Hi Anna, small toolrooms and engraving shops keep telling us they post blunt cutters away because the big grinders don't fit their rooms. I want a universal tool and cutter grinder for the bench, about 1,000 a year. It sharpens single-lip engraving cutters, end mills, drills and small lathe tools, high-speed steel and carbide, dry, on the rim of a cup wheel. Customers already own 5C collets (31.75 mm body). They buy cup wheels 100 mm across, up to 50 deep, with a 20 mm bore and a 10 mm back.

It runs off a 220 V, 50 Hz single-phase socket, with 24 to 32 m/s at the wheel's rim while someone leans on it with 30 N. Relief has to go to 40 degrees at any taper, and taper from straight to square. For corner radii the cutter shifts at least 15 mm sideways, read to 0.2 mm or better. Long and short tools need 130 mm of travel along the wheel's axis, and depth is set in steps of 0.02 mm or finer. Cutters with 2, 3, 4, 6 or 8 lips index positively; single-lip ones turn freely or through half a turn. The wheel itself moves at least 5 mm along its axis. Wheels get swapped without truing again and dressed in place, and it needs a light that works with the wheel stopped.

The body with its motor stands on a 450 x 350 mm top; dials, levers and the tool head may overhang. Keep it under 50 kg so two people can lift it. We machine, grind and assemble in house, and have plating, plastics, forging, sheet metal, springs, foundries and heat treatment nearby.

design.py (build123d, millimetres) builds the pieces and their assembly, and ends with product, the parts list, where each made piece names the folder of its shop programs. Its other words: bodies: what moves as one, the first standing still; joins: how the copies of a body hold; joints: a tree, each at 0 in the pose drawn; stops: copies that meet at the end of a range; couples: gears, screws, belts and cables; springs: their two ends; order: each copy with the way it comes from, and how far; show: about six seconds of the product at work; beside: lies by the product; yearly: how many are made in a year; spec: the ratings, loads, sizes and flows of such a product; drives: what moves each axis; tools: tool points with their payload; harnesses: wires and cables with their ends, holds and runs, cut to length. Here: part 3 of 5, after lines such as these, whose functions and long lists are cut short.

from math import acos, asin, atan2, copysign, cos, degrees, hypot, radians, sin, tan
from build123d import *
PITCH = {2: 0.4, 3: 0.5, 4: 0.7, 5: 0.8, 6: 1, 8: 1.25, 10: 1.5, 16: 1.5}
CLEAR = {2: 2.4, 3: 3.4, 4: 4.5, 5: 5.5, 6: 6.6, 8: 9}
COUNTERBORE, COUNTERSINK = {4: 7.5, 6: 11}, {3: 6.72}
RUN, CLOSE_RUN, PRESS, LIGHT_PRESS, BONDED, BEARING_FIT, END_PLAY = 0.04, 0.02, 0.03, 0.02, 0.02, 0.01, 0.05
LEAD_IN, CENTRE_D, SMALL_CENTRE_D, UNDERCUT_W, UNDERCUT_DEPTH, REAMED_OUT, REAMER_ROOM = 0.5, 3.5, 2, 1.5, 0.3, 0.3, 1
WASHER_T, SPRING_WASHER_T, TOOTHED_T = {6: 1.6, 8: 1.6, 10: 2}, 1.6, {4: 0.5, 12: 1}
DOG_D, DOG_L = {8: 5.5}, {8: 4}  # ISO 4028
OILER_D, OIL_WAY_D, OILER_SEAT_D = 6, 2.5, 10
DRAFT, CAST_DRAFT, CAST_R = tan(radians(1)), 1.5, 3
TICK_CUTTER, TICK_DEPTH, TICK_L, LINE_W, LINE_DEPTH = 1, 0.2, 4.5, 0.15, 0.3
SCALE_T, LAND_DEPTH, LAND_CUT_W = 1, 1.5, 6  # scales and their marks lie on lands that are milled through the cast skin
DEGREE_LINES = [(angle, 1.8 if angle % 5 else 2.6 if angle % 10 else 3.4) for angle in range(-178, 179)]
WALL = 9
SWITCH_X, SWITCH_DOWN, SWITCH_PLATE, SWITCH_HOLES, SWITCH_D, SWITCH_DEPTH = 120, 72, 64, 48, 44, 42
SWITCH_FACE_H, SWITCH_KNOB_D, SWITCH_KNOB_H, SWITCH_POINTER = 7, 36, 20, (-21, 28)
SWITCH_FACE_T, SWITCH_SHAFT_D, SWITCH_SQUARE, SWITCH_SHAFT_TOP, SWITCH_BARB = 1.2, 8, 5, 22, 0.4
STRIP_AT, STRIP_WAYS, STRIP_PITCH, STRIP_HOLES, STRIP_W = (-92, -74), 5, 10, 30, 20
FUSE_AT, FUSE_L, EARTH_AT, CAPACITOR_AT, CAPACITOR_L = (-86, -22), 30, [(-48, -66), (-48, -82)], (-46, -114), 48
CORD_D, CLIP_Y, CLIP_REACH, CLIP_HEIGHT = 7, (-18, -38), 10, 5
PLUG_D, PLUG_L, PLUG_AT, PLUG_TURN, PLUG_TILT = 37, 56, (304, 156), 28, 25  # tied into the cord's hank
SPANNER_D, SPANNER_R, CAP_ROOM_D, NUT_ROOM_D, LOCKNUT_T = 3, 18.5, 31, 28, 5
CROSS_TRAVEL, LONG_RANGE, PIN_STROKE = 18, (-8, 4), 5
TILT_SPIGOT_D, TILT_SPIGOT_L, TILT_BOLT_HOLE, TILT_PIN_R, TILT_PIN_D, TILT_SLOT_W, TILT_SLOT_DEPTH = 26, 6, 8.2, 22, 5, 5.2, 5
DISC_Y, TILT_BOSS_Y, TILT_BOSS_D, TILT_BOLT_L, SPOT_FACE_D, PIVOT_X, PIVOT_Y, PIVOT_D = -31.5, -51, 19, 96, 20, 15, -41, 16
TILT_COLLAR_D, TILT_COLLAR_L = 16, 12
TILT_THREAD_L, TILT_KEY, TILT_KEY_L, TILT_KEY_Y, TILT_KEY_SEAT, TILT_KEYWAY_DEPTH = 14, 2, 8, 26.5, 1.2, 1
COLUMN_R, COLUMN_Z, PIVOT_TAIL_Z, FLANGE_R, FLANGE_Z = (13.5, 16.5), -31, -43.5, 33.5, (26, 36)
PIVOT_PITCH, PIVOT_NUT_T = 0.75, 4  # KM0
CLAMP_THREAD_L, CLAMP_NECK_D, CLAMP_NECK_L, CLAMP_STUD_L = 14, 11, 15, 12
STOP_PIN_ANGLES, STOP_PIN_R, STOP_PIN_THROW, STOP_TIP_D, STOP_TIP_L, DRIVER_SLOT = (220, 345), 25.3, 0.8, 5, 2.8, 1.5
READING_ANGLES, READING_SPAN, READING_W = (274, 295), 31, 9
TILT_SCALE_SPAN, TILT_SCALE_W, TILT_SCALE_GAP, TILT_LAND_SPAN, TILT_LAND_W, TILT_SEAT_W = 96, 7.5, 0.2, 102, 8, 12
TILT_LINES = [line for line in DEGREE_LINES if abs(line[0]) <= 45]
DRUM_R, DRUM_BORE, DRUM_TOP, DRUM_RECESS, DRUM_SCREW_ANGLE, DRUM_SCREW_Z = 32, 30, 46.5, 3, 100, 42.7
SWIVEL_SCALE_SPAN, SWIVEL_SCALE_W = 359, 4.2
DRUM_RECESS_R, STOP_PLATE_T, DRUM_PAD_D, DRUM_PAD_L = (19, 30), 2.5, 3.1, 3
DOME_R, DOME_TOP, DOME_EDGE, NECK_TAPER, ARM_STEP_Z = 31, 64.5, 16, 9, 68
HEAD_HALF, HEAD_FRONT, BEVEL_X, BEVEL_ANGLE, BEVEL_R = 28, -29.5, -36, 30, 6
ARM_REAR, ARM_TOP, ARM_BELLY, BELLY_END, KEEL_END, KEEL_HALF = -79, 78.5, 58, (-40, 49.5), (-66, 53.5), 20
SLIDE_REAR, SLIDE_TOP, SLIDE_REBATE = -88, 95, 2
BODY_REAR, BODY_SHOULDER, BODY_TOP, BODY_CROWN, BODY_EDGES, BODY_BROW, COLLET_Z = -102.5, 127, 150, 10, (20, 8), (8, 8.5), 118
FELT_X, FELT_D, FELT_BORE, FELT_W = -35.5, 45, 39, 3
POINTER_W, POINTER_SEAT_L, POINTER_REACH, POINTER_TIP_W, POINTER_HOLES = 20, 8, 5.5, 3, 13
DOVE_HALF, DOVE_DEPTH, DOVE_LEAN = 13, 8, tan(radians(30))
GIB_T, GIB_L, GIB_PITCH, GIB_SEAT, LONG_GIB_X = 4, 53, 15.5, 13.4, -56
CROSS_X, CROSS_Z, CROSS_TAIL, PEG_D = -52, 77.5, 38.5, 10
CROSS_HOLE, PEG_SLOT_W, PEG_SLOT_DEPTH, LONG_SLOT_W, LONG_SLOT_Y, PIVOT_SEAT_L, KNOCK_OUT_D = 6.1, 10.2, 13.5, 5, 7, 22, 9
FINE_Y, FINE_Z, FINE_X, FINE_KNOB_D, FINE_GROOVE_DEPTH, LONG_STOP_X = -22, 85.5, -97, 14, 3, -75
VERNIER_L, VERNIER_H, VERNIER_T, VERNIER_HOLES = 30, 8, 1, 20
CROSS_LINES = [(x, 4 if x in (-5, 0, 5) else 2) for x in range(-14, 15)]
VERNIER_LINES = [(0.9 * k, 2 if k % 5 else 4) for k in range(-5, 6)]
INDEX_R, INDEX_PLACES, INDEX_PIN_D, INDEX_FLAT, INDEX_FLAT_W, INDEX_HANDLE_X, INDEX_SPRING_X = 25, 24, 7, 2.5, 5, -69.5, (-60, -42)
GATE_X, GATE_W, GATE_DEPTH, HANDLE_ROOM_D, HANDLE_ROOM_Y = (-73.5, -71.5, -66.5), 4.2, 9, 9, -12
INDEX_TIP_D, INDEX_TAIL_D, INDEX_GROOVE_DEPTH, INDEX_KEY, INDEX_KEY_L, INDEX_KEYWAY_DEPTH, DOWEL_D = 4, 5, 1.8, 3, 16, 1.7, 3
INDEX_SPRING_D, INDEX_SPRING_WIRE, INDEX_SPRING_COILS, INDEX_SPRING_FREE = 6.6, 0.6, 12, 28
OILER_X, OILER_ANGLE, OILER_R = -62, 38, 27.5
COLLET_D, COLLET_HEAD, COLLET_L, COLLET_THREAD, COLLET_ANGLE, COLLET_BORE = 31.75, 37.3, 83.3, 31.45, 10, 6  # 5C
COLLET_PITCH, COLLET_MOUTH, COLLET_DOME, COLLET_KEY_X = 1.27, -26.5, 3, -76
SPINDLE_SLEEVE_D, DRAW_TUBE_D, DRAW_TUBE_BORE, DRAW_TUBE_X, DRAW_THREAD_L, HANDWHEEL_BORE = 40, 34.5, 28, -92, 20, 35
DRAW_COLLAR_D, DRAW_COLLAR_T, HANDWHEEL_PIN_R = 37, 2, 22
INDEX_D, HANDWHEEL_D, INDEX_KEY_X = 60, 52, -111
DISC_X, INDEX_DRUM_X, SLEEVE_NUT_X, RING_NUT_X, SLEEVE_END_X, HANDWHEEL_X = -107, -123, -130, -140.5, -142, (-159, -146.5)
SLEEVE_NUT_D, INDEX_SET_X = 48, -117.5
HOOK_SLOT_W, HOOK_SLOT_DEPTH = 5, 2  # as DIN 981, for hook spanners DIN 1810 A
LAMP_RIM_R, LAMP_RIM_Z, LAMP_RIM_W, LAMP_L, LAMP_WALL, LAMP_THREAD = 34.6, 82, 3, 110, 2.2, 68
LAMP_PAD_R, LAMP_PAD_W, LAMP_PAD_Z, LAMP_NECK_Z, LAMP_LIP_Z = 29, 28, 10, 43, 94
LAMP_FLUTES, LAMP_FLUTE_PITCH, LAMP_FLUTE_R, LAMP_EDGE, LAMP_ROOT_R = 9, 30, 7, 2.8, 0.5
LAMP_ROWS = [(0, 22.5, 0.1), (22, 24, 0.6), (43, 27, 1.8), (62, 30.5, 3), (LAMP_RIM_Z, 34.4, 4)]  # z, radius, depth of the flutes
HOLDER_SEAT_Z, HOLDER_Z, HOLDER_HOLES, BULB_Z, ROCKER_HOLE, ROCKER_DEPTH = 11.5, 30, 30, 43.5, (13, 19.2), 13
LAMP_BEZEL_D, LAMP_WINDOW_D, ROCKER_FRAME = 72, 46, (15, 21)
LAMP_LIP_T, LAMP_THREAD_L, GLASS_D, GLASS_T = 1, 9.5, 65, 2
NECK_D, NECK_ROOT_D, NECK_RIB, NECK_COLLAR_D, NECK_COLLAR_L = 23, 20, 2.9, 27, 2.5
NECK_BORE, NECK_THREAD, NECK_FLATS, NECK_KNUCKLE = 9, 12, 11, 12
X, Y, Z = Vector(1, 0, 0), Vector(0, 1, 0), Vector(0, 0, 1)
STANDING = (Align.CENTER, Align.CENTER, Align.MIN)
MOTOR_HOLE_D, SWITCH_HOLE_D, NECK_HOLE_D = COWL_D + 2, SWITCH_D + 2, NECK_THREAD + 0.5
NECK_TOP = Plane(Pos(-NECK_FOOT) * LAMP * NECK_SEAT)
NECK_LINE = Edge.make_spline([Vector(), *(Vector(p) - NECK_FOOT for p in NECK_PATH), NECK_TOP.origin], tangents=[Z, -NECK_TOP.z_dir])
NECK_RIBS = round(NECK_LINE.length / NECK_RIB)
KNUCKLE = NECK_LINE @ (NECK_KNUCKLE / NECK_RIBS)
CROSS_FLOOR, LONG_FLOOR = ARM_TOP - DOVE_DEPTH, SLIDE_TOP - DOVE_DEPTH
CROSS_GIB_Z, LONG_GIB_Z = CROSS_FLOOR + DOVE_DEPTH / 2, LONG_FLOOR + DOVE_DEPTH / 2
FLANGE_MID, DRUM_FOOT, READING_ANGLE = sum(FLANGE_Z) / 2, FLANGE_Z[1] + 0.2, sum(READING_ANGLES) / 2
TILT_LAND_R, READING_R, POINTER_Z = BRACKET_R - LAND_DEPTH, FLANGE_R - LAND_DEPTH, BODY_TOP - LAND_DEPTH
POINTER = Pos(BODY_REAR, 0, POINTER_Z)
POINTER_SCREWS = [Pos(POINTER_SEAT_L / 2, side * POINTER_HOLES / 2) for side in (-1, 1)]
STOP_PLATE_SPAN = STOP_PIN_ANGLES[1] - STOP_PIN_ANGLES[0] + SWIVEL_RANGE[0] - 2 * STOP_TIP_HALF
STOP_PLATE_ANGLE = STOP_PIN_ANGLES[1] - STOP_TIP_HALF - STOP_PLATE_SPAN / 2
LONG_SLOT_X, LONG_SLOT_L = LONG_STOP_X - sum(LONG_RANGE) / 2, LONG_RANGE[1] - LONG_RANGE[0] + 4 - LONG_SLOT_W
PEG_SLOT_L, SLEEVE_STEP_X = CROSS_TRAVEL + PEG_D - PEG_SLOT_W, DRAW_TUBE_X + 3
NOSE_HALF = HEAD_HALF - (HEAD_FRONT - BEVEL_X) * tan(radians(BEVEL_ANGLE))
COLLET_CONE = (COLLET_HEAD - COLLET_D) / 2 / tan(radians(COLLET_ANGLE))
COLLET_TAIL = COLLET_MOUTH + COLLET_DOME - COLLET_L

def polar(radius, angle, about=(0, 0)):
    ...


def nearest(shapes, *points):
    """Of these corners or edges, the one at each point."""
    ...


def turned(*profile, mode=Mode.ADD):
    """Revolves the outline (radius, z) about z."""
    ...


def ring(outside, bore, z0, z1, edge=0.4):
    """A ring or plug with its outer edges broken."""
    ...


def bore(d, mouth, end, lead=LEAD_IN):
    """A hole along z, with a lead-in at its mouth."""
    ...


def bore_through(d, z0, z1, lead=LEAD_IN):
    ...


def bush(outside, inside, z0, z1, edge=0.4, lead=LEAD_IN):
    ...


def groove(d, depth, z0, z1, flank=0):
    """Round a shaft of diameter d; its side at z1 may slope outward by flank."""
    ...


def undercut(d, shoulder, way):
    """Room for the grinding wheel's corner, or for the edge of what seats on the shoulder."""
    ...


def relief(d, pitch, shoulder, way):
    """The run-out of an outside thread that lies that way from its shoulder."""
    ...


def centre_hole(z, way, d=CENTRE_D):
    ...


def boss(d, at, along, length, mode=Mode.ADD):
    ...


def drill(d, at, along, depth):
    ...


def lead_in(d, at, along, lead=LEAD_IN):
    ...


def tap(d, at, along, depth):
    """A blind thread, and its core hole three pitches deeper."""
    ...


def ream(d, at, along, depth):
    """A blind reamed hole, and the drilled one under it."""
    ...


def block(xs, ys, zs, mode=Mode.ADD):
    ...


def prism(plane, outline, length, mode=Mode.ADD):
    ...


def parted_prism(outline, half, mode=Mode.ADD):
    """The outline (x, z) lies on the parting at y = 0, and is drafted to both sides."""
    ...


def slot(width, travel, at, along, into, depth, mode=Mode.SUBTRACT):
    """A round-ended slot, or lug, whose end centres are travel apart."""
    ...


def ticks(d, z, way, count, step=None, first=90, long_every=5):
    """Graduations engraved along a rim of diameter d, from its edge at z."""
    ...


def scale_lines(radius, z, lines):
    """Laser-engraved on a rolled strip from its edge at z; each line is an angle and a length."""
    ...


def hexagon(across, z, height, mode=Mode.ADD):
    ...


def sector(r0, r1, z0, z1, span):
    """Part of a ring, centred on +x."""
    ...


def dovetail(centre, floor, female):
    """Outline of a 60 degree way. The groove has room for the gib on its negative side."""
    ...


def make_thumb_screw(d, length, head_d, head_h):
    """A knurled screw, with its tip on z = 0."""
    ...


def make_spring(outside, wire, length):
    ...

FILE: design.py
def make_tilt_collar():
    """Keyed to the bolt, so that tilting doesn't turn the lever on its thread. It carries the lever over the bracket's own."""
    with BuildPart() as spacer:
        bush(TILT_COLLAR_D, TILT_BOLT_HOLE, 0, TILT_COLLAR_L, lead=0.3)
        block((0, 4 + TILT_KEYWAY_DEPTH), (-TILT_KEY / 2, TILT_KEY / 2), (0, TILT_COLLAR_L), Mode.SUBTRACT)
    return spacer.part


def make_tilt_scale():
    with BuildPart() as strip:
        sector(TILT_LAND_R, TILT_LAND_R + SCALE_T, 0, TILT_SCALE_W, TILT_SCALE_SPAN)
        scale_lines(TILT_LAND_R + SCALE_T, 0, TILT_LINES)
    return strip.part


def make_reading_plate():
    half = (READING_ANGLES[1] - READING_ANGLES[0]) / 2
    with BuildPart() as plate:
        sector(READING_R, READING_R + SCALE_T, -READING_W / 2, READING_W / 2, READING_SPAN)
        scale_lines(READING_R + SCALE_T, READING_W / 2, [(0, TICK_L)])
        for angle in (-half, half):
            drill(CLEAR[2], (0, 0, 0), polar(1, angle), 2 * FLANGE_R)
    return plate.part


def make_swivel_clamp_screw():
    """Carries its lever clear of the flange. Its tip is on z = 0."""
    seat = CLAMP_THREAD_L + CLAMP_NECK_L
    with BuildPart() as screw:
        ring(8, 0, 0, seat + CLAMP_STUD_L, 0.9)
        ring(CLAMP_NECK_D, 0, CLAMP_THREAD_L, seat)
        relief(8, PITCH[8], CLAMP_THREAD_L, -1)
        relief(8, PITCH[8], seat, 1)
    return screw.part


def make_eccentric_pin():
    under, top = FLANGE_Z
    head = under - 9
    with BuildPart() as pin:
        ring(11, 0, head, under, 0.8)
        boss(8 - RUN, (0, 0, under), Z, top - under - 0.2)
        undercut(8 - RUN, under, 1)
        boss(STOP_TIP_D, (-STOP_PIN_THROW, 0, top - 0.2), Z, STOP_TIP_L)
        block((-6, 6), (-DRIVER_SLOT / 2, DRIVER_SLOT / 2), (head, head + DRIVER_SLOT), Mode.SUBTRACT)
    return pin.part


# ================================================================ swivel arm
def bevel_nose(*sides):
    """Cross slide and workhead are bevelled in line with the arm, to clear the wheel."""
    for side in sides:
        split(bisect_by=Plane((BEVEL_X, side * HEAD_HALF, 0), z_dir=polar(-1, side * (90 - BEVEL_ANGLE))))


def swivel_arm_casting(stock=0):
    """Parted at y = 0. With stock, the spigot and its shoulder, the top, the rear and the vernier's seat stand out by so much."""
    over, face = stock + 0.6, HEAD_FRONT + HEAD_HALF * DRAFT
    rear, top, under = ARM_REAR - over, ARM_TOP + over, DRUM_TOP - over
    with BuildPart() as arm:
        # the seat of the slide, and the neck that runs on into the dome
        with BuildSketch(Plane.XY.offset(DRUM_FOOT)) as plan:
            Polygon((SLIDE_REAR, 0), (face, 0), (HEAD_FRONT, NOSE_HALF), (BEVEL_X, HEAD_HALF), (SLIDE_REAR, HEAD_HALF), align=None)
            fillet(nearest(plan.vertices(), (HEAD_FRONT, NOSE_HALF)), CAST_R)
            fillet(nearest(plan.vertices(), (BEVEL_X, HEAD_HALF)), BEVEL_R)
        extrude(amount=SLIDE_TOP - DRUM_FOOT)
        with BuildSketch(Plane.XZ.rotated((0, 0, 90 + NECK_TAPER))) as section:
            Polygon((0, DRUM_FOOT), (DOME_R, DRUM_FOOT), (DOME_R, DOME_TOP - 2 * DOME_R * DRAFT), (0, DOME_TOP), align=None)
            fillet(nearest(section.vertices(), (DOME_R, DOME_TOP)), DOME_EDGE)
        extrude(section.sketch, BELLY_END[0])
        split(bisect_by=Plane.XZ, keep=Keep.BOTTOM)
        fillet(nearest(arm.edges(), (face, BODY_CROWN / 2, DOME_TOP)), CAST_R)
        mirror(about=Plane.XZ)
        revolve(section.sketch, -Axis.Z, 180 + 2 * NECK_TAPER)
        ramp = (BELLY_END[0] + BELLY_END[1] - under, under)
        parted_prism([(rear, ARM_BELLY), BELLY_END, ramp, (DOME_R + 4, under), (DOME_R + 4, top), (rear, top)], DRUM_R, Mode.INTERSECT)
        parted_prism([(KEEL_END[0] - 2, ARM_BELLY), KEEL_END, (BEVEL_X, DRUM_TOP), (BEVEL_X, ARM_BELLY)], KEEL_HALF)  # the rib under the seat
        if stock:
            parted_prism([(face - 2, ARM_STEP_Z - 1), (face + stock, ARM_STEP_Z + stock), (face + stock, top), (face - 2, top)], NOSE_HALF - 2)
        else:
            split(bisect_by=Plane.XY.offset(DRUM_TOP))
        spigot, lean = (DRUM_BORE - RUN) / 2 + stock, 0.25 * stock
        turned((0, DRUM_TOP), (0, FLANGE_Z[1] - stock - lean), (spigot, FLANGE_Z[1] - stock + lean), (spigot + 2 * stock, DRUM_TOP - 1 - 1.6 * stock), (spigot + 5 * stock, DRUM_TOP - stock / 2))
    return arm.part


def make_swivel_arm():
    across, above = (-HEAD_HALF, HEAD_HALF), ARM_TOP + 1
    with BuildPart() as arm:
        add(swivel_arm_casting())
        block((ARM_REAR - 1, 0), across, (ARM_TOP, above), Mode.SUBTRACT)
        block((ARM_REAR - 1, ARM_REAR), across, (0, above), Mode.SUBTRACT)
        block((HEAD_FRONT, 0), across, (ARM_STEP_Z, above), Mode.SUBTRACT)
        prism(Plane.XZ.offset(-HEAD_HALF), dovetail(CROSS_X, CROSS_FLOOR, True), 2 * HEAD_HALF, Mode.SUBTRACT)
        ream(PIVOT_D, (0, 0, FLANGE_Z[1]), Z, PIVOT_SEAT_L)
        drill(KNOCK_OUT_D, (0, 0, FLANGE_Z[1]), Z, DOME_TOP)
        drill(PEG_D, (CROSS_X, 0, CROSS_FLOOR), -Z, CROSS_FLOOR - DRUM_TOP)
        for y in (-GIB_PITCH, 0, GIB_PITCH):
            drill(4, (ARM_REAR, y, CROSS_GIB_Z), X, CROSS_X - ARM_REAR)
        for side in (-1, 1):
            tap(2, (HEAD_FRONT, side * VERNIER_HOLES / 2, ARM_TOP - VERNIER_H / 2), -X, 4.5)
    return arm.part


def make_swivel_pivot():
    """Its shoulder stops short of the column's foot, so that the disc spring under the two nuts draws the arm down on the flange, without shake."""
    shoulder, seat = COLUMN_Z + 1, FLANGE_Z[1]
    with BuildPart() as pivot:
        ring(PIVOT_D + PRESS, 0, seat - 1, seat + PIVOT_SEAT_L, 0.8)
        ring(PIVOT_D - CLOSE_RUN, 0, shoulder, seat)
        ring(10, 0, PIVOT_TAIL_Z, shoulder + 1, 0.8)
        undercut(PIVOT_D + PRESS, seat, -1)
        relief(10, PIVOT_PITCH, shoulder, -1)
        centre_hole(PIVOT_TAIL_Z, 1)
        centre_hole(seat + PIVOT_SEAT_L, -1)
    return pivot.part


def make_angle_drum():
    z0, z1, (inner, outer) = DRUM_FOOT, DRUM_TOP, DRUM_RECESS_R
    floor = FLANGE_Z[1] + DRUM_RECESS
    with BuildPart() as drum:
        turned((0, z0), (DRUM_R - 0.3, z0), (DRUM_R, z0 + 0.3), (DRUM_R, z0 + TICK_L), (DRUM_R - 1.5, z1), (0, z1))
        bore_through(DRUM_BORE, z0, z1)
        turned((inner, z0), (outer, z0), (outer, floor), (inner, floor), mode=Mode.SUBTRACT)
        drill(4, (0, 0, DRUM_SCREW_Z), polar(1, DRUM_SCREW_ANGLE), 2 * DRUM_R)
        drill(3, (*polar(STOP_PIN_R - STOP_PIN_THROW, STOP_PLATE_ANGLE), floor), Z, z1 - floor)
    return drum.part


def make_swivel_scale():  # a band on the drum, as single degrees are too fine to mill into it
    inside = DRUM_R + BONDED
    with BuildPart() as band:
        sector(inside, inside + SCALE_T, 0, SWIVEL_SCALE_W, SWIVEL_SCALE_SPAN)
        scale_lines(inside + SCALE_T, 0, DEGREE_LINES)
    return band.part


def make_stop_plate():
    """Lies in the drum's recess, with its lower face on z = 0."""
    with BuildPart() as plate:
        sector(DRUM_RECESS_R[0] + 0.1, DRUM_RECESS_R[1] - 0.1, 0, STOP_PLATE_T, STOP_PLATE_SPAN)
        with Locations(Plane((STOP_PIN_R - STOP_PIN_THROW, 0, 0), z_dir=-Z)):
            CounterSinkHole(CLEAR[3] / 2, COUNTERSINK[3] / 2, counter_sink_angle=90)
    return plate.part


def make_drum_pad():
    with BuildPart() as pad:
        ring(DRUM_PAD_D, 0, 0, DRUM_PAD_L, 0.2)
    return pad.part

# ================================================================ slides
def make_cross_slide():
    with BuildPart() as slide:
        block((SLIDE_REAR, HEAD_FRONT), (-HEAD_HALF, HEAD_HALF), (ARM_TOP, SLIDE_TOP))
        block((SLIDE_REAR, ARM_REAR), (-HEAD_HALF, HEAD_HALF), (ARM_TOP, ARM_TOP + SLIDE_REBATE), Mode.SUBTRACT)  # room for a socket on the gib's nuts
        bevel_nose(-1)
        prism(Plane.XZ.offset(-HEAD_HALF), dovetail(CROSS_X, CROSS_FLOOR, False), 2 * HEAD_HALF)
        prism(Plane.YZ.offset(SLIDE_REAR), dovetail(0, LONG_FLOOR, True), HEAD_FRONT - SLIDE_REAR, Mode.SUBTRACT)
        drill(CROSS_HOLE, (CROSS_X, -HEAD_HALF, CROSS_Z), Y, 2 * HEAD_HALF)
        slot(PEG_SLOT_W, PEG_SLOT_L, (CROSS_X, 0, CROSS_FLOOR), Y, Z, PEG_SLOT_DEPTH)
        for step in (-1, 0, 1):
            drill(4, (LONG_GIB_X + step * GIB_PITCH, 0, LONG_GIB_Z), -Y, HEAD_HALF)
        drill(4, (LONG_STOP_X, 0, LONG_GIB_Z), Y, HEAD_HALF)
        tap(5, (SLIDE_REAR, FINE_Y, FINE_Z), X, 21)
        for side in (-1, 1):
            tap(2, (HEAD_FRONT, side * VERNIER_HOLES / 2, ARM_TOP + VERNIER_H / 2), -X, 4.5)
    return slide.part


def make_gib():
    """Lies along x in a groove whose floor is z = 0, on the -y side."""
    with BuildPart() as gib:
        prism(Plane.YZ.offset(-GIB_L / 2), [(-DOVE_HALF - t + z * DOVE_LEAN, z) for t, z in
                                            ((GIB_T - 0.2, 0), (0, 0), (0, DOVE_DEPTH - 0.3), (GIB_T - 0.2, DOVE_DEPTH - 0.3))], GIB_L)
        for step in (-1, 0, 1):
            drill(4, (step * GIB_PITCH, -GIB_SEAT, DOVE_DEPTH / 2), -Y, GIB_T)
    return gib.part


def make_cross_screw():
    """z = 0 is the middle of the slide."""
    shoulder = HEAD_HALF + END_PLAY
    with BuildPart() as screw:
        ring(6, 0, -CROSS_TAIL, HEAD_HALF + 1, 0.45)
        ring(11, 0, shoulder, HEAD_HALF + 12)
        ring(16, 0, HEAD_HALF + 11, HEAD_HALF + 21, 0.8)
        undercut(6, shoulder, -1)
        centre_hole(-CROSS_TAIL, 1, SMALL_CENTRE_D)
    return screw.part


def make_cross_nut():
    """z = 0 is the screw's axis."""
    with BuildPart() as nut:
        ring(PEG_D - RUN, 0, -23, 6)
        drill(6, (0, -PEG_D, 0), Y, 2 * PEG_D)
    return nut.part


def make_slide_clamp():
    return make_thumb_screw(4, 27, 14, 10)


def make_slide_stop():
    """The shoulder bears on z = 0."""
    with BuildPart() as screw:
        ring(4, 0, LONG_SLOT_Y + 0.5 - HEAD_HALF, 1, 0.5)
        ring(7, 0, 0, 4)
        ring(14, 0, 3, 11, 0.8)
        relief(4, PITCH[4], 0, -1)
    return screw.part


def make_fine_screw():
    """z = 0 is the groove in which the workhead's pin rides."""
    with BuildPart() as screw:
        ring(FINE_KNOB_D, 0, -5, 5, 0.8)
        groove(FINE_KNOB_D, FINE_GROOVE_DEPTH, -DOWEL_D / 2 - END_PLAY, DOWEL_D / 2 + END_PLAY)
        ring(5, 0, 4, 25, 0.6)
        relief(5, PITCH[5], 5, 1)
    return screw.part


def scale_plate(lines):
    """Graduated along its +y edge; each line is a place and a length."""
    with BuildPart() as plate:
        with BuildSketch():
            Rectangle(VERNIER_L, VERNIER_H - 0.4)
            with GridLocations(VERNIER_HOLES, 0, 2, 1):
                Circle(CLEAR[2] / 2, mode=Mode.SUBTRACT)
        extrude(amount=VERNIER_T)
        with BuildSketch(Plane.XY.offset(VERNIER_T)):
            for x, length in lines:
                with Locations((x, VERNIER_H / 2)):
                    Rectangle(LINE_W, 2 * length)
        extrude(amount=-LINE_DEPTH, mode=Mode.SUBTRACT)
    return plate.part


def make_cross_scale():
    return scale_plate(CROSS_LINES)


def make_vernier_plate():
    """Ten divisions in nine millimetres: it reads the cross scale to 0.1."""
    return scale_plate(VERNIER_LINES)


def workhead_casting(stock=0):
    """Parted at y = 0. With stock, both ends and the underside stand out by so much."""
    over, (run, drop) = stock + 0.6, BODY_BROW
    rear, front, bottom = BODY_REAR - over, HEAD_FRONT + over, LONG_FLOOR - over
    with BuildPart() as head:
        with BuildSketch(Plane.YZ.offset(rear)) as section:
            half = [(DOVE_HALF + over, bottom), (DOVE_HALF + 2 * over, SLIDE_TOP - over), (HEAD_HALF, SLIDE_TOP - stock), (HEAD_HALF, BODY_SHOULDER), (BODY_CROWN, BODY_TOP)]
            Polygon(*half, *[(-y, z) for y, z in reversed(half)], align=None)
            for (y, z), radius in zip(half[-2:], BODY_EDGES):
                fillet(nearest(section.vertices(), (y, z), (-y, z)), radius)
            if stock:
                fillet(section.vertices().group_by(Axis.Y)[1], CAST_R)
        extrude(amount=front - rear)
        parted_prism([(rear, bottom), (front, bottom), (front, BODY_TOP - drop * (1 + over / run)), (HEAD_FRONT - run, BODY_TOP), (rear, BODY_TOP)], HEAD_HALF, Mode.INTERSECT)
        with BuildPart(mode=Mode.INTERSECT) as nose:
            block((rear, front), (-HEAD_HALF, HEAD_HALF), (bottom, BODY_TOP))
            bevel_nose(-1, 1)
            fillet(nearest(nose.edges(), *[(BEVEL_X, side * HEAD_HALF, COLLET_Z) for side in (-1, 1)]), BEVEL_R)
    return head.part


def make_workhead():
    pin_z, length, across = COLLET_Z + INDEX_R, HEAD_FRONT - BODY_REAR, (-HEAD_HALF, HEAD_HALF)
    oil = Vector(0, *polar(1, OILER_ANGLE))
    with BuildPart() as head:
        add(workhead_casting())
        block((BODY_REAR, HEAD_FRONT), across, (SLIDE_TOP, BODY_TOP + 1), Mode.INTERSECT)
        prism(Plane.YZ.offset(BODY_REAR), dovetail(0, LONG_FLOOR, False), length)
        drill(SPINDLE_SLEEVE_D, (BODY_REAR, 0, COLLET_Z), X, length)
        lead_in(SPINDLE_SLEEVE_D, (BODY_REAR, 0, COLLET_Z), X)
        lead_in(SPINDLE_SLEEVE_D, (HEAD_FRONT, 0, COLLET_Z), -X)
        drill(FELT_D, (FELT_X, 0, COLLET_Z), X, FELT_W)  # groove for the felt ring
        # seat of the index pointer
        block((BODY_REAR, BODY_REAR + POINTER_SEAT_L), across, (POINTER_Z, BODY_TOP + 1), Mode.SUBTRACT)
        for place in POINTER_SCREWS:
            tap(2, (POINTER * place).position, -Z, 4.5)
        # index pin, and its bayonet: laid forward it is free, upright it is in, laid back it is half in
        ream(INDEX_PIN_D, (BODY_REAR, 0, pin_z), X, INDEX_SPRING_X[1] - REAMER_ROOM - BODY_REAR)
        gate = (BODY_TOP - GATE_DEPTH, BODY_TOP)
        block(GATE_X[1:], across, gate, Mode.SUBTRACT)
        block(GATE_X[:2], (-HEAD_HALF, 0), gate, Mode.SUBTRACT)
        slot(GATE_W, PIN_STROKE - 0.1, (INDEX_HANDLE_X - PIN_STROKE / 2 + 0.05, 0, BODY_TOP), X, -Z, BODY_TOP - pin_z)
        drill(HANDLE_ROOM_D, (INDEX_HANDLE_X - 1, HANDLE_ROOM_Y, pin_z), -Y, HEAD_HALF)
        # oiler, travel stop and the fine screw's pin
        with Locations(Plane(Vector(OILER_X, 0, COLLET_Z) + oil * (OILER_R - OILER_D), z_dir=oil)):
            CounterSinkHole(OIL_WAY_D / 2, OILER_D / 2, 2 * OILER_D, counter_sink_angle=118)
        slot(LONG_SLOT_W, LONG_SLOT_L, (LONG_SLOT_X, LONG_SLOT_Y, LONG_GIB_Z), X, Y, DOVE_HALF)
        ream(DOWEL_D + BONDED, (FINE_X, FINE_Y, SLIDE_TOP), Z, 5)
    return head.part


def make_felt_ring():
    """Keeps the grit out of the collet sleeve's bearing. It is drawn free; the sleeve squeezes it by a sixth."""
    return make_washer(FELT_BORE, FELT_D, FELT_W)


def make_index_pointer():
    """Reaches from the workhead's rear face, at x = 0, over the index disc to the drum's ticks."""
    half = [(POINTER_SEAT_L - 0.3, POINTER_W / 2), (0, POINTER_W / 2), (-POINTER_REACH, POINTER_TIP_W / 2)]
    with BuildPart() as pointer:
        with BuildSketch() as blank:
            Polygon(*half, *[(x, -y) for x, y in reversed(half)], align=None)
            fillet(blank.vertices(), 1)
            with Locations(*POINTER_SCREWS):
                Circle(CLEAR[2] / 2, mode=Mode.SUBTRACT)
        extrude(amount=SCALE_T)
        block((-POINTER_REACH, 0), (-LINE_W / 2, LINE_W / 2), (SCALE_T - LINE_DEPTH, SCALE_T), Mode.SUBTRACT)
    return pointer.part


def make_oiler():
    with BuildPart() as oiler:
        ring(OILER_D, 0, -OILER_D, 0, 0.3)
        turned((0, -0.2), (1.5, -0.8), (1.5, 0), (0, 0), mode=Mode.SUBTRACT)
    return oiler.part


# ================================================================ collet spindle and indexing
def index_keyway(z0, z1):
    block((-INDEX_KEY / 2, INDEX_KEY / 2), (0, -SPINDLE_SLEEVE_D / 2 - INDEX_KEYWAY_DEPTH), (z0, z1), Mode.SUBTRACT)


def make_collet_sleeve():
    r, seat, shoulder = SPINDLE_SLEEVE_D / 2, COLLET_D / 2, INDEX_DRUM_X + 2
    with BuildPart() as sleeve:
        ring(SPINDLE_SLEEVE_D + 4, 0, HEAD_FRONT, COLLET_MOUTH)
        boss(SPINDLE_SLEEVE_D - CLOSE_RUN, (0, 0, HEAD_FRONT), -Z, HEAD_FRONT - shoulder)
        ring(SPINDLE_SLEEVE_D, 0, SLEEVE_END_X, shoulder, 0.7)
        relief(SPINDLE_SLEEVE_D, 1, shoulder, -1)
        undercut(SPINDLE_SLEEVE_D - CLOSE_RUN, HEAD_FRONT, -1)
        turned((r, OILER_X - 8), (r, OILER_X + 8), (r - 0.5, OILER_X + 6), (r - 0.5, OILER_X - 6), mode=Mode.SUBTRACT)  # grease chamber
        # 5C spindle
        turned((0, COLLET_MOUTH), (COLLET_HEAD / 2, COLLET_MOUTH), (seat, COLLET_MOUTH - COLLET_CONE), (seat, SLEEVE_END_X), (0, SLEEVE_END_X), mode=Mode.SUBTRACT)
        bore(DRAW_TUBE_D + 0.1, SLEEVE_END_X, SLEEVE_STEP_X, 0.3)
        drill(DOWEL_D + BONDED, (0, 0, COLLET_KEY_X), -Y, r)
        slot(INDEX_KEY, INDEX_KEY_L - INDEX_KEY, (0, -r, INDEX_KEY_X), Z, Y, INDEX_KEY / 2)
    return sleeve.part


def make_collet():
    r, head, face, thread_end = (COLLET_D - RUN) / 2, COLLET_HEAD / 2, COLLET_MOUTH + COLLET_DOME, COLLET_TAIL + 19
    with BuildPart() as collet:
        with BuildSketch(Plane.XZ):
            with BuildLine():
                body = Polyline((head, COLLET_MOUTH), (r, COLLET_MOUTH - (head - r) / tan(radians(COLLET_ANGLE))), (r, thread_end), (COLLET_THREAD / 2, thread_end),
                                (COLLET_THREAD / 2, COLLET_TAIL), (13.5, COLLET_TAIL), (13.5, face - 30), (COLLET_BORE / 2, face - 22), (COLLET_BORE / 2, face))
                TangentArc(body @ 1, body @ 0, tangent=(1, 0))
            make_face()
        revolve(axis=Axis.Z)
        with BuildSketch(Plane.XY.offset(face)):
            with PolarLocations(head / 2, 3, 90):
                Rectangle(head + 1, 1.2)
        extrude(amount=-48, mode=Mode.SUBTRACT)
        block((-1.6, 1.6), (-r + 1.5, -r - 1), (COLLET_TAIL, COLLET_KEY_X + 10), Mode.SUBTRACT)
    return collet.part


def make_index_disc():
    face = BODY_REAR - END_PLAY
    with BuildPart() as disc:
        bush(INDEX_D, SPINDLE_SLEEVE_D, DISC_X, face, lead=0.3)
        with BuildSketch(Plane.XY.offset(face)):
            with PolarLocations(INDEX_R, INDEX_PLACES):
                Circle(INDEX_TIP_D / 2)
        extrude(amount=DISC_X - face, mode=Mode.SUBTRACT)
        with BuildSketch(Plane.XY.offset(face)):  # half a turn between stops
            with BuildLine(mode=Mode.PRIVATE):
                arc = CenterArc((0, 0), INDEX_R, 90, 180)
            SlotArc(arc, GATE_W)
        extrude(amount=-INDEX_GROOVE_DEPTH, mode=Mode.SUBTRACT)
        index_keyway(DISC_X, face)
    return disc.part


def make_index_drum():
    with BuildPart() as drum:
        bush(INDEX_D, SPINDLE_SLEEVE_D, INDEX_DRUM_X, DISC_X, 0.8)
        ticks(INDEX_D, DISC_X, -1, 3 * INDEX_PLACES, long_every=3)
        index_keyway(INDEX_DRUM_X, DISC_X)
        drill(4, (0, 0, INDEX_SET_X), Y, INDEX_D)
    return drum.part


def hook_slots(d, z0, z1):
    with Locations((0, 0, z0)):
        with PolarLocations(d / 2, 2):
            Box(2 * HOOK_SLOT_DEPTH, HOOK_SLOT_W, z1 - z0, align=STANDING, mode=Mode.SUBTRACT)


def make_sleeve_nut():
    """Sets the collet sleeve's end play; one hook spanner holds it while another jams the ring nut against it."""
    with BuildPart() as nut:
        bush(SLEEVE_NUT_D, SPINDLE_SLEEVE_D, SLEEVE_NUT_X, INDEX_DRUM_X, lead=0.2)
        hook_slots(SLEEVE_NUT_D, SLEEVE_NUT_X, INDEX_DRUM_X)
    return nut.part


def make_ring_nut():
    with BuildPart() as nut:
        bush(HANDWHEEL_D, SPINDLE_SLEEVE_D, RING_NUT_X, SLEEVE_NUT_X, 1, 0.2)
        hook_slots(HANDWHEEL_D, RING_NUT_X, SLEEVE_NUT_X)
    return nut.part


def make_draw_washer():
    with BuildPart() as washer:
        bush(HANDWHEEL_D - 6, DRAW_TUBE_D + 0.1, HANDWHEEL_X[1], SLEEVE_END_X)
    return washer.part


def make_draw_tube():
    """The collar at its tail takes the pull; the handwheel's seat is knurled for the torque."""
    tail, face = HANDWHEEL_X
    with BuildPart() as tube:
        ring(DRAW_TUBE_D, 0, tail, DRAW_TUBE_X, 0.2)
        ring(HANDWHEEL_BORE + PRESS, 0, tail, face - LEAD_IN)
        ring(DRAW_COLLAR_D, 0, tail, tail + DRAW_COLLAR_T, 0.2)
        bore(DRAW_TUBE_BORE, tail, DRAW_TUBE_X)
        bore(COLLET_THREAD, DRAW_TUBE_X, DRAW_TUBE_X - DRAW_THREAD_L, 0.2)  # 5C thread
        drill(COLLET_THREAD + 0.3, (0, 0, DRAW_TUBE_X - DRAW_THREAD_L), Z, 3)
    return tube.part


def make_handwheel():
    with BuildPart() as wheel:
        bush(HANDWHEEL_D, HANDWHEEL_BORE, *HANDWHEEL_X, 1.2, 0.3)
        bore(DRAW_COLLAR_D + 0.2, HANDWHEEL_X[0], HANDWHEEL_X[0] + DRAW_COLLAR_T, 0.2)
        bore(HANDWHEEL_BORE, HANDWHEEL_X[0] + DRAW_COLLAR_T, HANDWHEEL_X[1], 0.3)
        drill(SPANNER_D, (0, HANDWHEEL_PIN_R, HANDWHEEL_X[0]), Z, 2 * SPANNER_D)
    return wheel.part


def make_index_pin():
    tip = BODY_REAR + 0.5
    with BuildPart() as pin:
        ring(INDEX_TIP_D - RUN, 0, tip, tip + PIN_STROKE + 2)
        ring(INDEX_PIN_D - RUN, 0, tip + PIN_STROKE + 1, INDEX_SPRING_X[0], 0.2)
        ring(INDEX_TAIL_D, 0, INDEX_SPRING_X[0] - 1, INDEX_SPRING_X[1] - 2, 1)
        groove(INDEX_TIP_D - RUN, 0.2, tip + PIN_STROKE, tip + PIN_STROKE + 1)
        drill(3, (-INDEX_PIN_D, 0, INDEX_HANDLE_X), X, 2 * INDEX_PIN_D)
        block((INDEX_FLAT, INDEX_PIN_D), (-INDEX_PIN_D, INDEX_PIN_D), (INDEX_HANDLE_X - INDEX_FLAT_W / 2, INDEX_HANDLE_X + INDEX_FLAT_W / 2), Mode.SUBTRACT)
    return pin.part


def make_index_handle():
    """The shoulder bears on z = 0."""
    with BuildPart() as handle:
        ring(3, 0, -5, 1)
        boss(4, (0, 0, 0), Z, 18)
        ring(8, 0, 17.5, 23.5, 0.8)
        relief(3, PITCH[3], 0, -1)
    return handle.part


def make_index_spring():
    return make_spring(INDEX_SPRING_D, INDEX_SPRING_WIRE, INDEX_SPRING_X[1] - INDEX_SPRING_X[0])


# ================================================================ lamp
def lamp_section(z, radius, depth, inset):
    """Inside, the ribs between the flutes stay within the threaded mouth."""
    crest = min(radius - inset, lamp_mouth(z, inset) - 2 * LAMP_ROOT_R - 0.2) if inset else radius
    with BuildSketch(Plane.XY.offset(max(z, inset))) as section:
        Circle(crest)
        with PolarLocations(radius - depth + LAMP_FLUTE_R, LAMP_FLUTES, 90 - LAMP_FLUTES // 2 * LAMP_FLUTE_PITCH, LAMP_FLUTES * LAMP_FLUTE_PITCH):
            Circle(LAMP_FLUTE_R + inset, mode=Mode.SUBTRACT)
        fillet(section.vertices(), 3 - inset)
    return section.sketch


def lamp_mouth(z, inset):
    return LAMP_THREAD / 2 - inset + (z - LAMP_RIM_Z) * DRAFT


def lamp_body(inset):
    """The fluted cone with its rim, and the flat pad that takes the gooseneck; with an inset, the room inside it."""
    step = LAMP_RIM_Z - LAMP_RIM_W + inset
    rim = [(lamp_mouth(z, inset), z) for z in (step, LAMP_L)] if inset else [(LAMP_RIM_R - 0.1, step), (LAMP_RIM_R, LAMP_RIM_Z)]
    with BuildPart() as body:
        loft([lamp_section(*row, inset) for row in LAMP_ROWS])
        fillet(body.faces().sort_by(Axis.Z)[0].edges(), LAMP_EDGE - inset)
        turned((0, step), *rim, (0, rim[1][1]))
        shoulder = nearest(body.faces(), (0, -rim[0][0] + 0.2, step))[0]
        fillet(shoulder.edges() if inset else shoulder.inner_wires().edges(), LAMP_ROOT_R)
        with BuildPart() as pad:
            with BuildSketch(Plane.XY.offset(LAMP_PAD_Z + inset)) as section:
                Rectangle(LAMP_PAD_W - 2 * inset, LAMP_PAD_R - inset - (LAMP_NECK_Z - LAMP_PAD_Z - inset) * DRAFT, align=(Align.CENTER, Align.MAX))
                fillet(section.vertices(), 3 - inset)
            extrude(amount=LAMP_RIM_Z - LAMP_RIM_W - LAMP_PAD_Z + 1, taper=-1)
            fillet(pad.faces().sort_by(Axis.Z)[0].edges(), LAMP_ROOT_R if inset else 1.5)
        if not inset:
            fillet(body.edges(Select.NEW), 1)
    return body.part


def neck_hole():
    """Its two flats keep the lamp from turning on the gooseneck."""
    with BuildSketch(Plane.XZ) as hole:
        with Locations((0, LAMP_NECK_Z)):
            Circle(NECK_HOLE_D / 2)
            Rectangle(NECK_FLATS + 0.2, NECK_D, mode=Mode.INTERSECT)
    return hole.sketch


def make_lamp_shell():
    with BuildPart() as shell:
        add(lamp_body(0))
        ring(LAMP_THREAD, 0, LAMP_RIM_Z - 1, LAMP_RIM_Z + LAMP_THREAD_L)
        fillet(nearest(shell.edges(), (0, LAMP_THREAD / 2, LAMP_RIM_Z)), LAMP_ROOT_R)
        add(lamp_body(LAMP_WALL), mode=Mode.SUBTRACT)
        for side in (-1, 1):  # bosses for the lamp holder
            with Locations((side * HOLDER_HOLES / 2, 0, LAMP_WALL)):
                Cone(3.1, 3, HOLDER_SEAT_Z - LAMP_WALL, align=STANDING)
                fillet(shell.edges(Select.LAST).sort_by(Axis.Z)[0], LAMP_ROOT_R)
                Cone(1.1, 1.2, HOLDER_SEAT_Z - LAMP_WALL, align=STANDING, mode=Mode.SUBTRACT)
        with BuildSketch():  # the rocker's opening, and the vents
            RectangleRounded(*ROCKER_HOLE, 0.6)
            for angle in (35, 125, 215, 305):
                with BuildLine(mode=Mode.PRIVATE):
                    arc = CenterArc((0, 0), 16, angle - 10, 40)
                SlotArc(arc, 2.5)
        extrude(amount=LAMP_WALL, mode=Mode.SUBTRACT)
        extrude(neck_hole(), LAMP_RIM_R, mode=Mode.SUBTRACT)
    return shell.part


def make_lamp_bezel():
    r, thread, window, (back, front) = LAMP_BEZEL_D / 2, LAMP_THREAD / 2, LAMP_WINDOW_D / 2, (LAMP_LIP_Z, LAMP_LIP_Z + LAMP_LIP_T)
    with BuildPart() as bezel:
        turned((thread, LAMP_RIM_Z + LAMP_ROOT_R), (thread + LAMP_ROOT_R, LAMP_RIM_Z), (r, LAMP_RIM_Z),
               (r - 0.5, LAMP_L - 1), (r - 1.2, LAMP_L), (thread - 0.2, LAMP_L), (thread - 0.5, front),
               (window, front), (window, back), (thread - 0.1, back), (thread, LAMP_LIP_Z - GLASS_T))
        fillet(nearest(bezel.edges(), (0, thread, back), (0, thread, front)), LAMP_LIP_T / 2)
        with Locations((0, 0, front)):  # ribs that hold it in the mould while the thread's core unscrews
            with PolarLocations(thread - 0.3, 6, 15):
                Cone(0.7, 0.6, 5, align=STANDING)
    return bezel.part


def make_lamp_glass():
    with BuildPart() as glass:
        ring(GLASS_D, 0, -GLASS_T, 0)
    return glass.part


def make_lamp_holder():
    """On its stirrup."""
    with BuildPart() as holder:
        boss(23, (0, 0, HOLDER_Z), Z, BULB_Z - HOLDER_Z)
        for side in (-1, 1):
            block((side * 11, side * 12), (-3, 3), (HOLDER_SEAT_Z, HOLDER_Z + 4))
            block((side * 11, side * (HOLDER_HOLES / 2 + 3)), (-3, 3), (HOLDER_SEAT_Z, HOLDER_SEAT_Z + 1))
            drill(3.2, (side * HOLDER_HOLES / 2, 0, HOLDER_SEAT_Z), Z, 1)
            drill(5, (side * 5, 0, BULB_Z), -Z, 8)  # GU10
    return holder.part


def make_bulb():
    """GU10, with the base's shoulder on z = 0."""
    with BuildPart() as bulb:
        turned((0, 0), (10.5, 0), (11.5, 14), (20, 28), (25, 43), (25, 48), (22, 48), (22, 47), (0, 47))
        for side in (-1, 1):
            boss(5, (side * 5, 0, 0), -Z, 7)
        with BuildSketch(Plane.XY.offset(47)):
            for radius, count in ((7, 6), (16, 12)):
                with PolarLocations(radius, count):
                    Rectangle(4, 4)
        extrude(amount=0.8)
    return bulb.part


def make_rocker_case():
    """Its frame bears on z = 0; a barb at each end snaps behind the wall."""
    width, length = (side - 0.1 for side in ROCKER_HOLE)
    with BuildPart() as case:
        with BuildSketch():
            RectangleRounded(*ROCKER_FRAME, 1)
        extrude(amount=-1.5)
        chamfer(case.edges().group_by(Axis.Z)[0], 0.8)
        with BuildSketch():
            RectangleRounded(width, length, 0.6)
        extrude(amount=ROCKER_DEPTH)
        barb = [(length / 2 + 0.45, LAMP_WALL), (length / 2, 7)]
        prism(Plane.YZ.offset(-4), [*barb, *[(-y, z) for y, z in reversed(barb)]], 8)
        block((-4.6, 4.6), (-7.8, 7.8), (-2, 7), Mode.SUBTRACT)
        drill(2.05, (-6, 0, 2), X, 12)
    return case.part


def make_rocker():
    with BuildPart() as rocker:
        prism(Plane.YZ.offset(-4.5), [(-7, -0.5), (0, -1.3), (6, -3), (6.5, 2.5), (-6, 4.5)], 9)
        boss(2, (-5.9, 0, 2), X, 11.8)
    return rocker.part


def gooseneck(upper):
    """In its corrugated sleeve, with a hollow M12x1 stud at each end, the upper with two flats."""
    line = NECK_LINE
    first, last = (NECK_KNUCKLE, NECK_RIBS) if upper else (0, NECK_KNUCKLE)

    def hoop(rib, d):
        return Wire.make_circle(d / 2, Plane(line @ (rib / NECK_RIBS), x_dir=Y.cross(line % (rib / NECK_RIBS)), z_dir=line % (rib / NECK_RIBS)))

    crests = [(k + part, d if k < NECK_RIBS - 1 else NECK_ROOT_D) for k in range(first, last) for part, d in ((0, NECK_ROOT_D), (0.25, NECK_D), (0.75, NECK_D))]
    with BuildPart() as neck:
        add(Solid.make_loft([hoop(*crest) for crest in (*crests, (last, NECK_ROOT_D))], ruled=True))
        if upper:
            boss(NECK_COLLAR_D, NECK_TOP.origin, NECK_TOP.z_dir, NECK_COLLAR_L)
        with Locations(KNUCKLE):
            Sphere(8.5 + 0.05 * upper, mode=Mode.SUBTRACT if upper else Mode.ADD)
        below, beyond = Pos(-Z) * hoop(0, NECK_BORE), Pos(line % 1) * hoop(NECK_RIBS, NECK_BORE)
        add(Solid.make_loft([below, *(hoop(k + 0.5, NECK_BORE) for k in range(4, NECK_RIBS - 2, 5)), beyond], ruled=True), mode=Mode.SUBTRACT)
        with BuildSketch(-NECK_TOP if upper else Plane.YX):
            Circle(NECK_THREAD / 2)
            Circle((NECK_BORE - 0.5) / 2, mode=Mode.SUBTRACT)
            if upper:
                Rectangle(NECK_FLATS, NECK_D, mode=Mode.INTERSECT)
        extrude(amount=7 + (LAMP_WALL if upper else WALL))
    return neck.part


def make_gooseneck_foot():
    return gooseneck(False)


def make_gooseneck():
    return gooseneck(True)


# ================================================================ electrics
def switch_barbs(mode):
    """On two sides of the face plate's skirt; the mounting plate is notched for them."""
    inside = SWITCH_PLATE / 2 - SWITCH_FACE_T
    for side in (-1, 1):
        block((side * (inside - SWITCH_BARB), side * inside), (-6, 6), (0, SWITCH_FACE_T), mode)


def make_switch_case():
    """Rotary cam switch; its mounting plate lies on z = 0."""
    width, top = SWITCH_PLATE - 2 * SWITCH_FACE_T - 0.1, SWITCH_FACE_H - SWITCH_FACE_T
    with BuildPart() as case:
        with BuildSketch():
            RectangleRounded(width, width, 2)
        extrude(amount=top)
        switch_barbs(Mode.SUBTRACT)
        boss(SWITCH_D, (0, 0, 0), -Z, SWITCH_DEPTH)
        drill(SWITCH_SHAFT_D + END_PLAY, (0, 0, top), -Z, top + SWITCH_DEPTH / 2 + END_PLAY)
        with Locations((0, 0, top)):
            with GridLocations(SWITCH_HOLES, SWITCH_HOLES, 2, 2):
                CounterBoreHole(CLEAR[4] / 2, 4.2, top - 2.5, top)
    return case.part


def make_switch_shaft():
    half = SWITCH_SQUARE / 2
    with BuildPart() as shaft:
        ring(SWITCH_SHAFT_D, 0, -SWITCH_DEPTH / 2, SWITCH_FACE_H)
        block((-half, half), (-half, half), (0, SWITCH_SHAFT_TOP))
        drill(3, (0, 0, SWITCH_SHAFT_TOP), -Z, 8)
    return shaft.part


def make_switch_face():
    """Snaps over the mounting plate, and hides its screws."""
    with BuildPart() as face:
        with BuildSketch():
            RectangleRounded(SWITCH_PLATE, SWITCH_PLATE, 3)
        extrude(amount=SWITCH_FACE_H)
        offset(amount=-SWITCH_FACE_T, openings=face.faces().sort_by(Axis.Z)[0])
        fillet(face.edges().group_by(Axis.Z)[-1], SWITCH_FACE_T)
        switch_barbs(Mode.ADD)
        drill(SWITCH_SHAFT_D + 2, (0, 0, 0), Z, SWITCH_FACE_H)
    return face.part


def make_switch_knob():
    (nose, tail), foot, top = SWITCH_POINTER, SWITCH_FACE_H + 0.3, SWITCH_FACE_H + SWITCH_KNOB_H
    half = (SWITCH_SQUARE + END_PLAY) / 2
    with BuildPart() as knob:
        with BuildSketch(Plane.XY.offset(foot)) as pointer:
            with BuildLine():
                for side in (-1, 1):
                    ThreePointArc((3 * side, nose), (8 * side, 0), (1.5 * side, tail))
                Line((-3, nose), (3, nose))
                Line((-1.5, tail), (1.5, tail))
            make_face()
            fillet(pointer.vertices(), 2)
        extrude(amount=top - foot)
        fillet(knob.edges().group_by(Axis.Z)[-1], 1.5)
        ring(SWITCH_KNOB_D, 0, foot, foot + 6, 1)
        block((-half, half), (-half, half), (0, SWITCH_SHAFT_TOP), Mode.SUBTRACT)
        with Locations((0, 0, top)):
            CounterBoreHole(CLEAR[3] / 2, 3, top - SWITCH_SHAFT_TOP - 2)
    return knob.part


def make_gland():
    with BuildPart() as gland:
        turned((0, -8), (8, -8), (8, 0), (7.6, 0), (7.6, 5.5), (10.6, 5.5), (10.6, 19), (7.6, 25), (0, 25))
        hexagon(19, 0, 3.5)
        drill(CORD_D, (0, 0, -8), Z, 33)
    return gland.part


def make_plug():
    """Earthed mains plug; the cord enters at z = 0."""
    with BuildPart() as plug:
        turned((0, 0), (5, 0), (7, 18), (14, 26), (PLUG_D / 2, 38), (PLUG_D / 2, PLUG_L), (0, PLUG_L))
        for side in (-1, 1):
            boss(4.8, (side * 9.5, 0, PLUG_L), Z, 19)
    return plug.part


def make_cable_clip(d):
    """P-clip whose tab lies on z = 0 round the origin; the cable runs along x."""
    with BuildPart() as clip:
        block((-4.5, 4.5), (-5, CLIP_REACH), (0, 2))
        boss(d + 2.4, (-4.5, CLIP_REACH, CLIP_HEIGHT), X, 9)
        drill(d, (-4.5, CLIP_REACH, CLIP_HEIGHT), X, 9)
        drill(CLEAR[4], (0, 0, 0), Z, 2)
    return clip.part


def make_terminal_strip():
    with BuildPart() as strip:
        Box(STRIP_WAYS * STRIP_PITCH, STRIP_W - 4, 6, align=STANDING)
        with GridLocations(STRIP_PITCH, 0, STRIP_WAYS, 1):
            Box(7, STRIP_W, 15, align=STANDING)
        with Locations((0, 0, 15)):
            with GridLocations(STRIP_PITCH, STRIP_W / 2, STRIP_WAYS, 2):
                Hole(2, 3)
        for side in (-1, 1):
            drill(CLEAR[3], (side * STRIP_HOLES / 2, 0, 0), Z, 6)
            drill(6.2, (side * STRIP_HOLES / 2, 0, 6), Z, 9)
    return strip.part


def make_fuse_holder():
    with BuildPart() as holder:
        Box(FUSE_L, 12, 14, align=STANDING)
        drill(CLEAR[3], (0, 0, 0), Z, 6)
        drill(6.5, (0, 0, 6), Z, 8)
    return holder.part


def make_capacitor():
    """A box with a mounting ear round the origin."""
    with BuildPart() as capacitor:
        block((-CAPACITOR_L / 2, CAPACITOR_L / 2), (7, 41), (0, 24))
        fillet(capacitor.edges().filter_by(Axis.Y), 2)
        block((-5, 5), (-5, 7), (0, 2.5))
        drill(CLEAR[4], (0, 0, 0), Z, 2.5)
    return capacitor.part


# ================================================================ standard parts
def make_cap_screw(d, length):
    """ISO 4762."""
    head, key = {4: (7, 3), 6: (10, 5)}[d]
    with BuildPart() as screw:
        turned((0, -length), (0.4 * d, -length), (d / 2, 0.1 * d - length), (d / 2, 0), (head / 2, 0), (head / 2, 0.9 * d), (0.45 * head, d), (0, d))
        hexagon(key, d, -0.55 * d, Mode.SUBTRACT)
    return screw.part


def make_hex_screw(d, length, across, height):
    """ISO 4017."""
    with BuildPart() as screw:
        add(make_nut(d, across, height))
        turned((0, -length), (0.4 * d, -length), (d / 2, 0.1 * d - length), (d / 2, height), (0, height))
    return screw.part


def make_button_screw(d, length):
    """ISO 7380."""
    with BuildPart() as screw:
        with BuildSketch(Plane.XZ):
            with BuildLine():
                body = Polyline((0.35 * d, 0.55 * d), (0, 0.55 * d), (0, -length), (0.4 * d, -length), (d / 2, 0.1 * d - length), (d / 2, 0), (0.875 * d, 0), (0.875 * d, 0.08 * d))
                RadiusArc(body @ 0, body @ 1, d)
            make_face()
        revolve(axis=Axis.Z)
        hexagon(2 * d / 3, 0.55 * d, -0.35 * d, Mode.SUBTRACT)
    return screw.part


def make_set_screw(d, length, dog=False):
    """ISO 4026; with a dog point, ISO 4028."""
    tip = [(DOG_D[d] / 2, -length), (DOG_D[d] / 2, DOG_L[d] - length), (d / 2, DOG_L[d] - length)] if dog else [(0.38 * d, -length), (d / 2, 0.12 * d - length)]
    with BuildPart() as screw:
        turned((0, -length), *tip, (d / 2, 0), (0, 0))
        hexagon(d / 2, 0, -0.55 * d, Mode.SUBTRACT)
    return screw.part

def make_pan_screw(d, length):
    """ISO 7045, and the tapping screw with the same head."""
    head, height = {2: (4, 1.6), 2.9: (5.5, 2.4), 3: (5.6, 2.4), 4: (8, 3.1)}[d]
    with BuildPart() as screw:
        turned((0, -length), (0.38 * d, -length), (d / 2, 0.12 * d - length), (d / 2, 0), (head / 2, 0), (head / 2, 0.45 * height), (0.3 * head, height), (0, height))
        with Locations((0, 0, height)):
            with PolarLocations(0, 2, angular_range=180):
                Box(0.5 * head, 0.12 * head, height, mode=Mode.SUBTRACT)
    return screw.part


def make_countersunk_screw(d, length):
    """ISO 10642."""
    with BuildPart() as screw:
        turned((0, -length), (d / 2, -length), (d / 2, -0.62 * d), (1.12 * d, 0), (0, 0))
        hexagon(2, 0, -0.45 * d, Mode.SUBTRACT)
    return screw.part


def make_nut(d, across, height, dome=0):
    """ISO 4032 or 4035; with a dome, DIN 1587."""
    with BuildPart() as nut:
        hexagon(across, 0, height)
        edge = 0.06 * across
        turned((0, 0), (across / 2, 0), (0.6 * across, edge), (0.6 * across, height - edge), (across / 2, height), (0, height), mode=Mode.INTERSECT)
        if dome:
            boss(0.95 * across, (0, 0, height), Z, dome - height)
            fillet(nut.edges().sort_by(Axis.Z)[-1], 0.45 * across)
        drill(d, (0, 0, 0), Z, 0.6 * dome or height)
    return nut.part


def make_locknut(d, height):
    """DIN 981, slotted for a hook spanner."""
    outside, face, slot_w = {10: (18, 13.5, 3), 15: (25, 20.6, 4)}[d]
    with BuildPart() as nut:
        turned((d / 2, 0), (face / 2, 0), (outside / 2, 1.2), (outside / 2, height), (d / 2, height))
        with PolarLocations(outside / 2, 4):
            Box(2 * HOOK_SLOT_DEPTH, slot_w, 2 * height, mode=Mode.SUBTRACT)
    return nut.part


def make_washer(bore, outside, thickness):
    with BuildPart() as washer:
        boss(outside, (0, 0, 0), Z, thickness)
        drill(bore, (0, 0, 0), Z, thickness)
    return washer.part


def make_spring_washer():
    """DIN 7980 for M6, pressed flat."""
    with BuildPart() as washer:
        add(make_washer(6.1, 9.9, SPRING_WASHER_T))
        block((0, 5), (-0.3, 0.3), (0, SPRING_WASHER_T), Mode.SUBTRACT)
    return washer.part
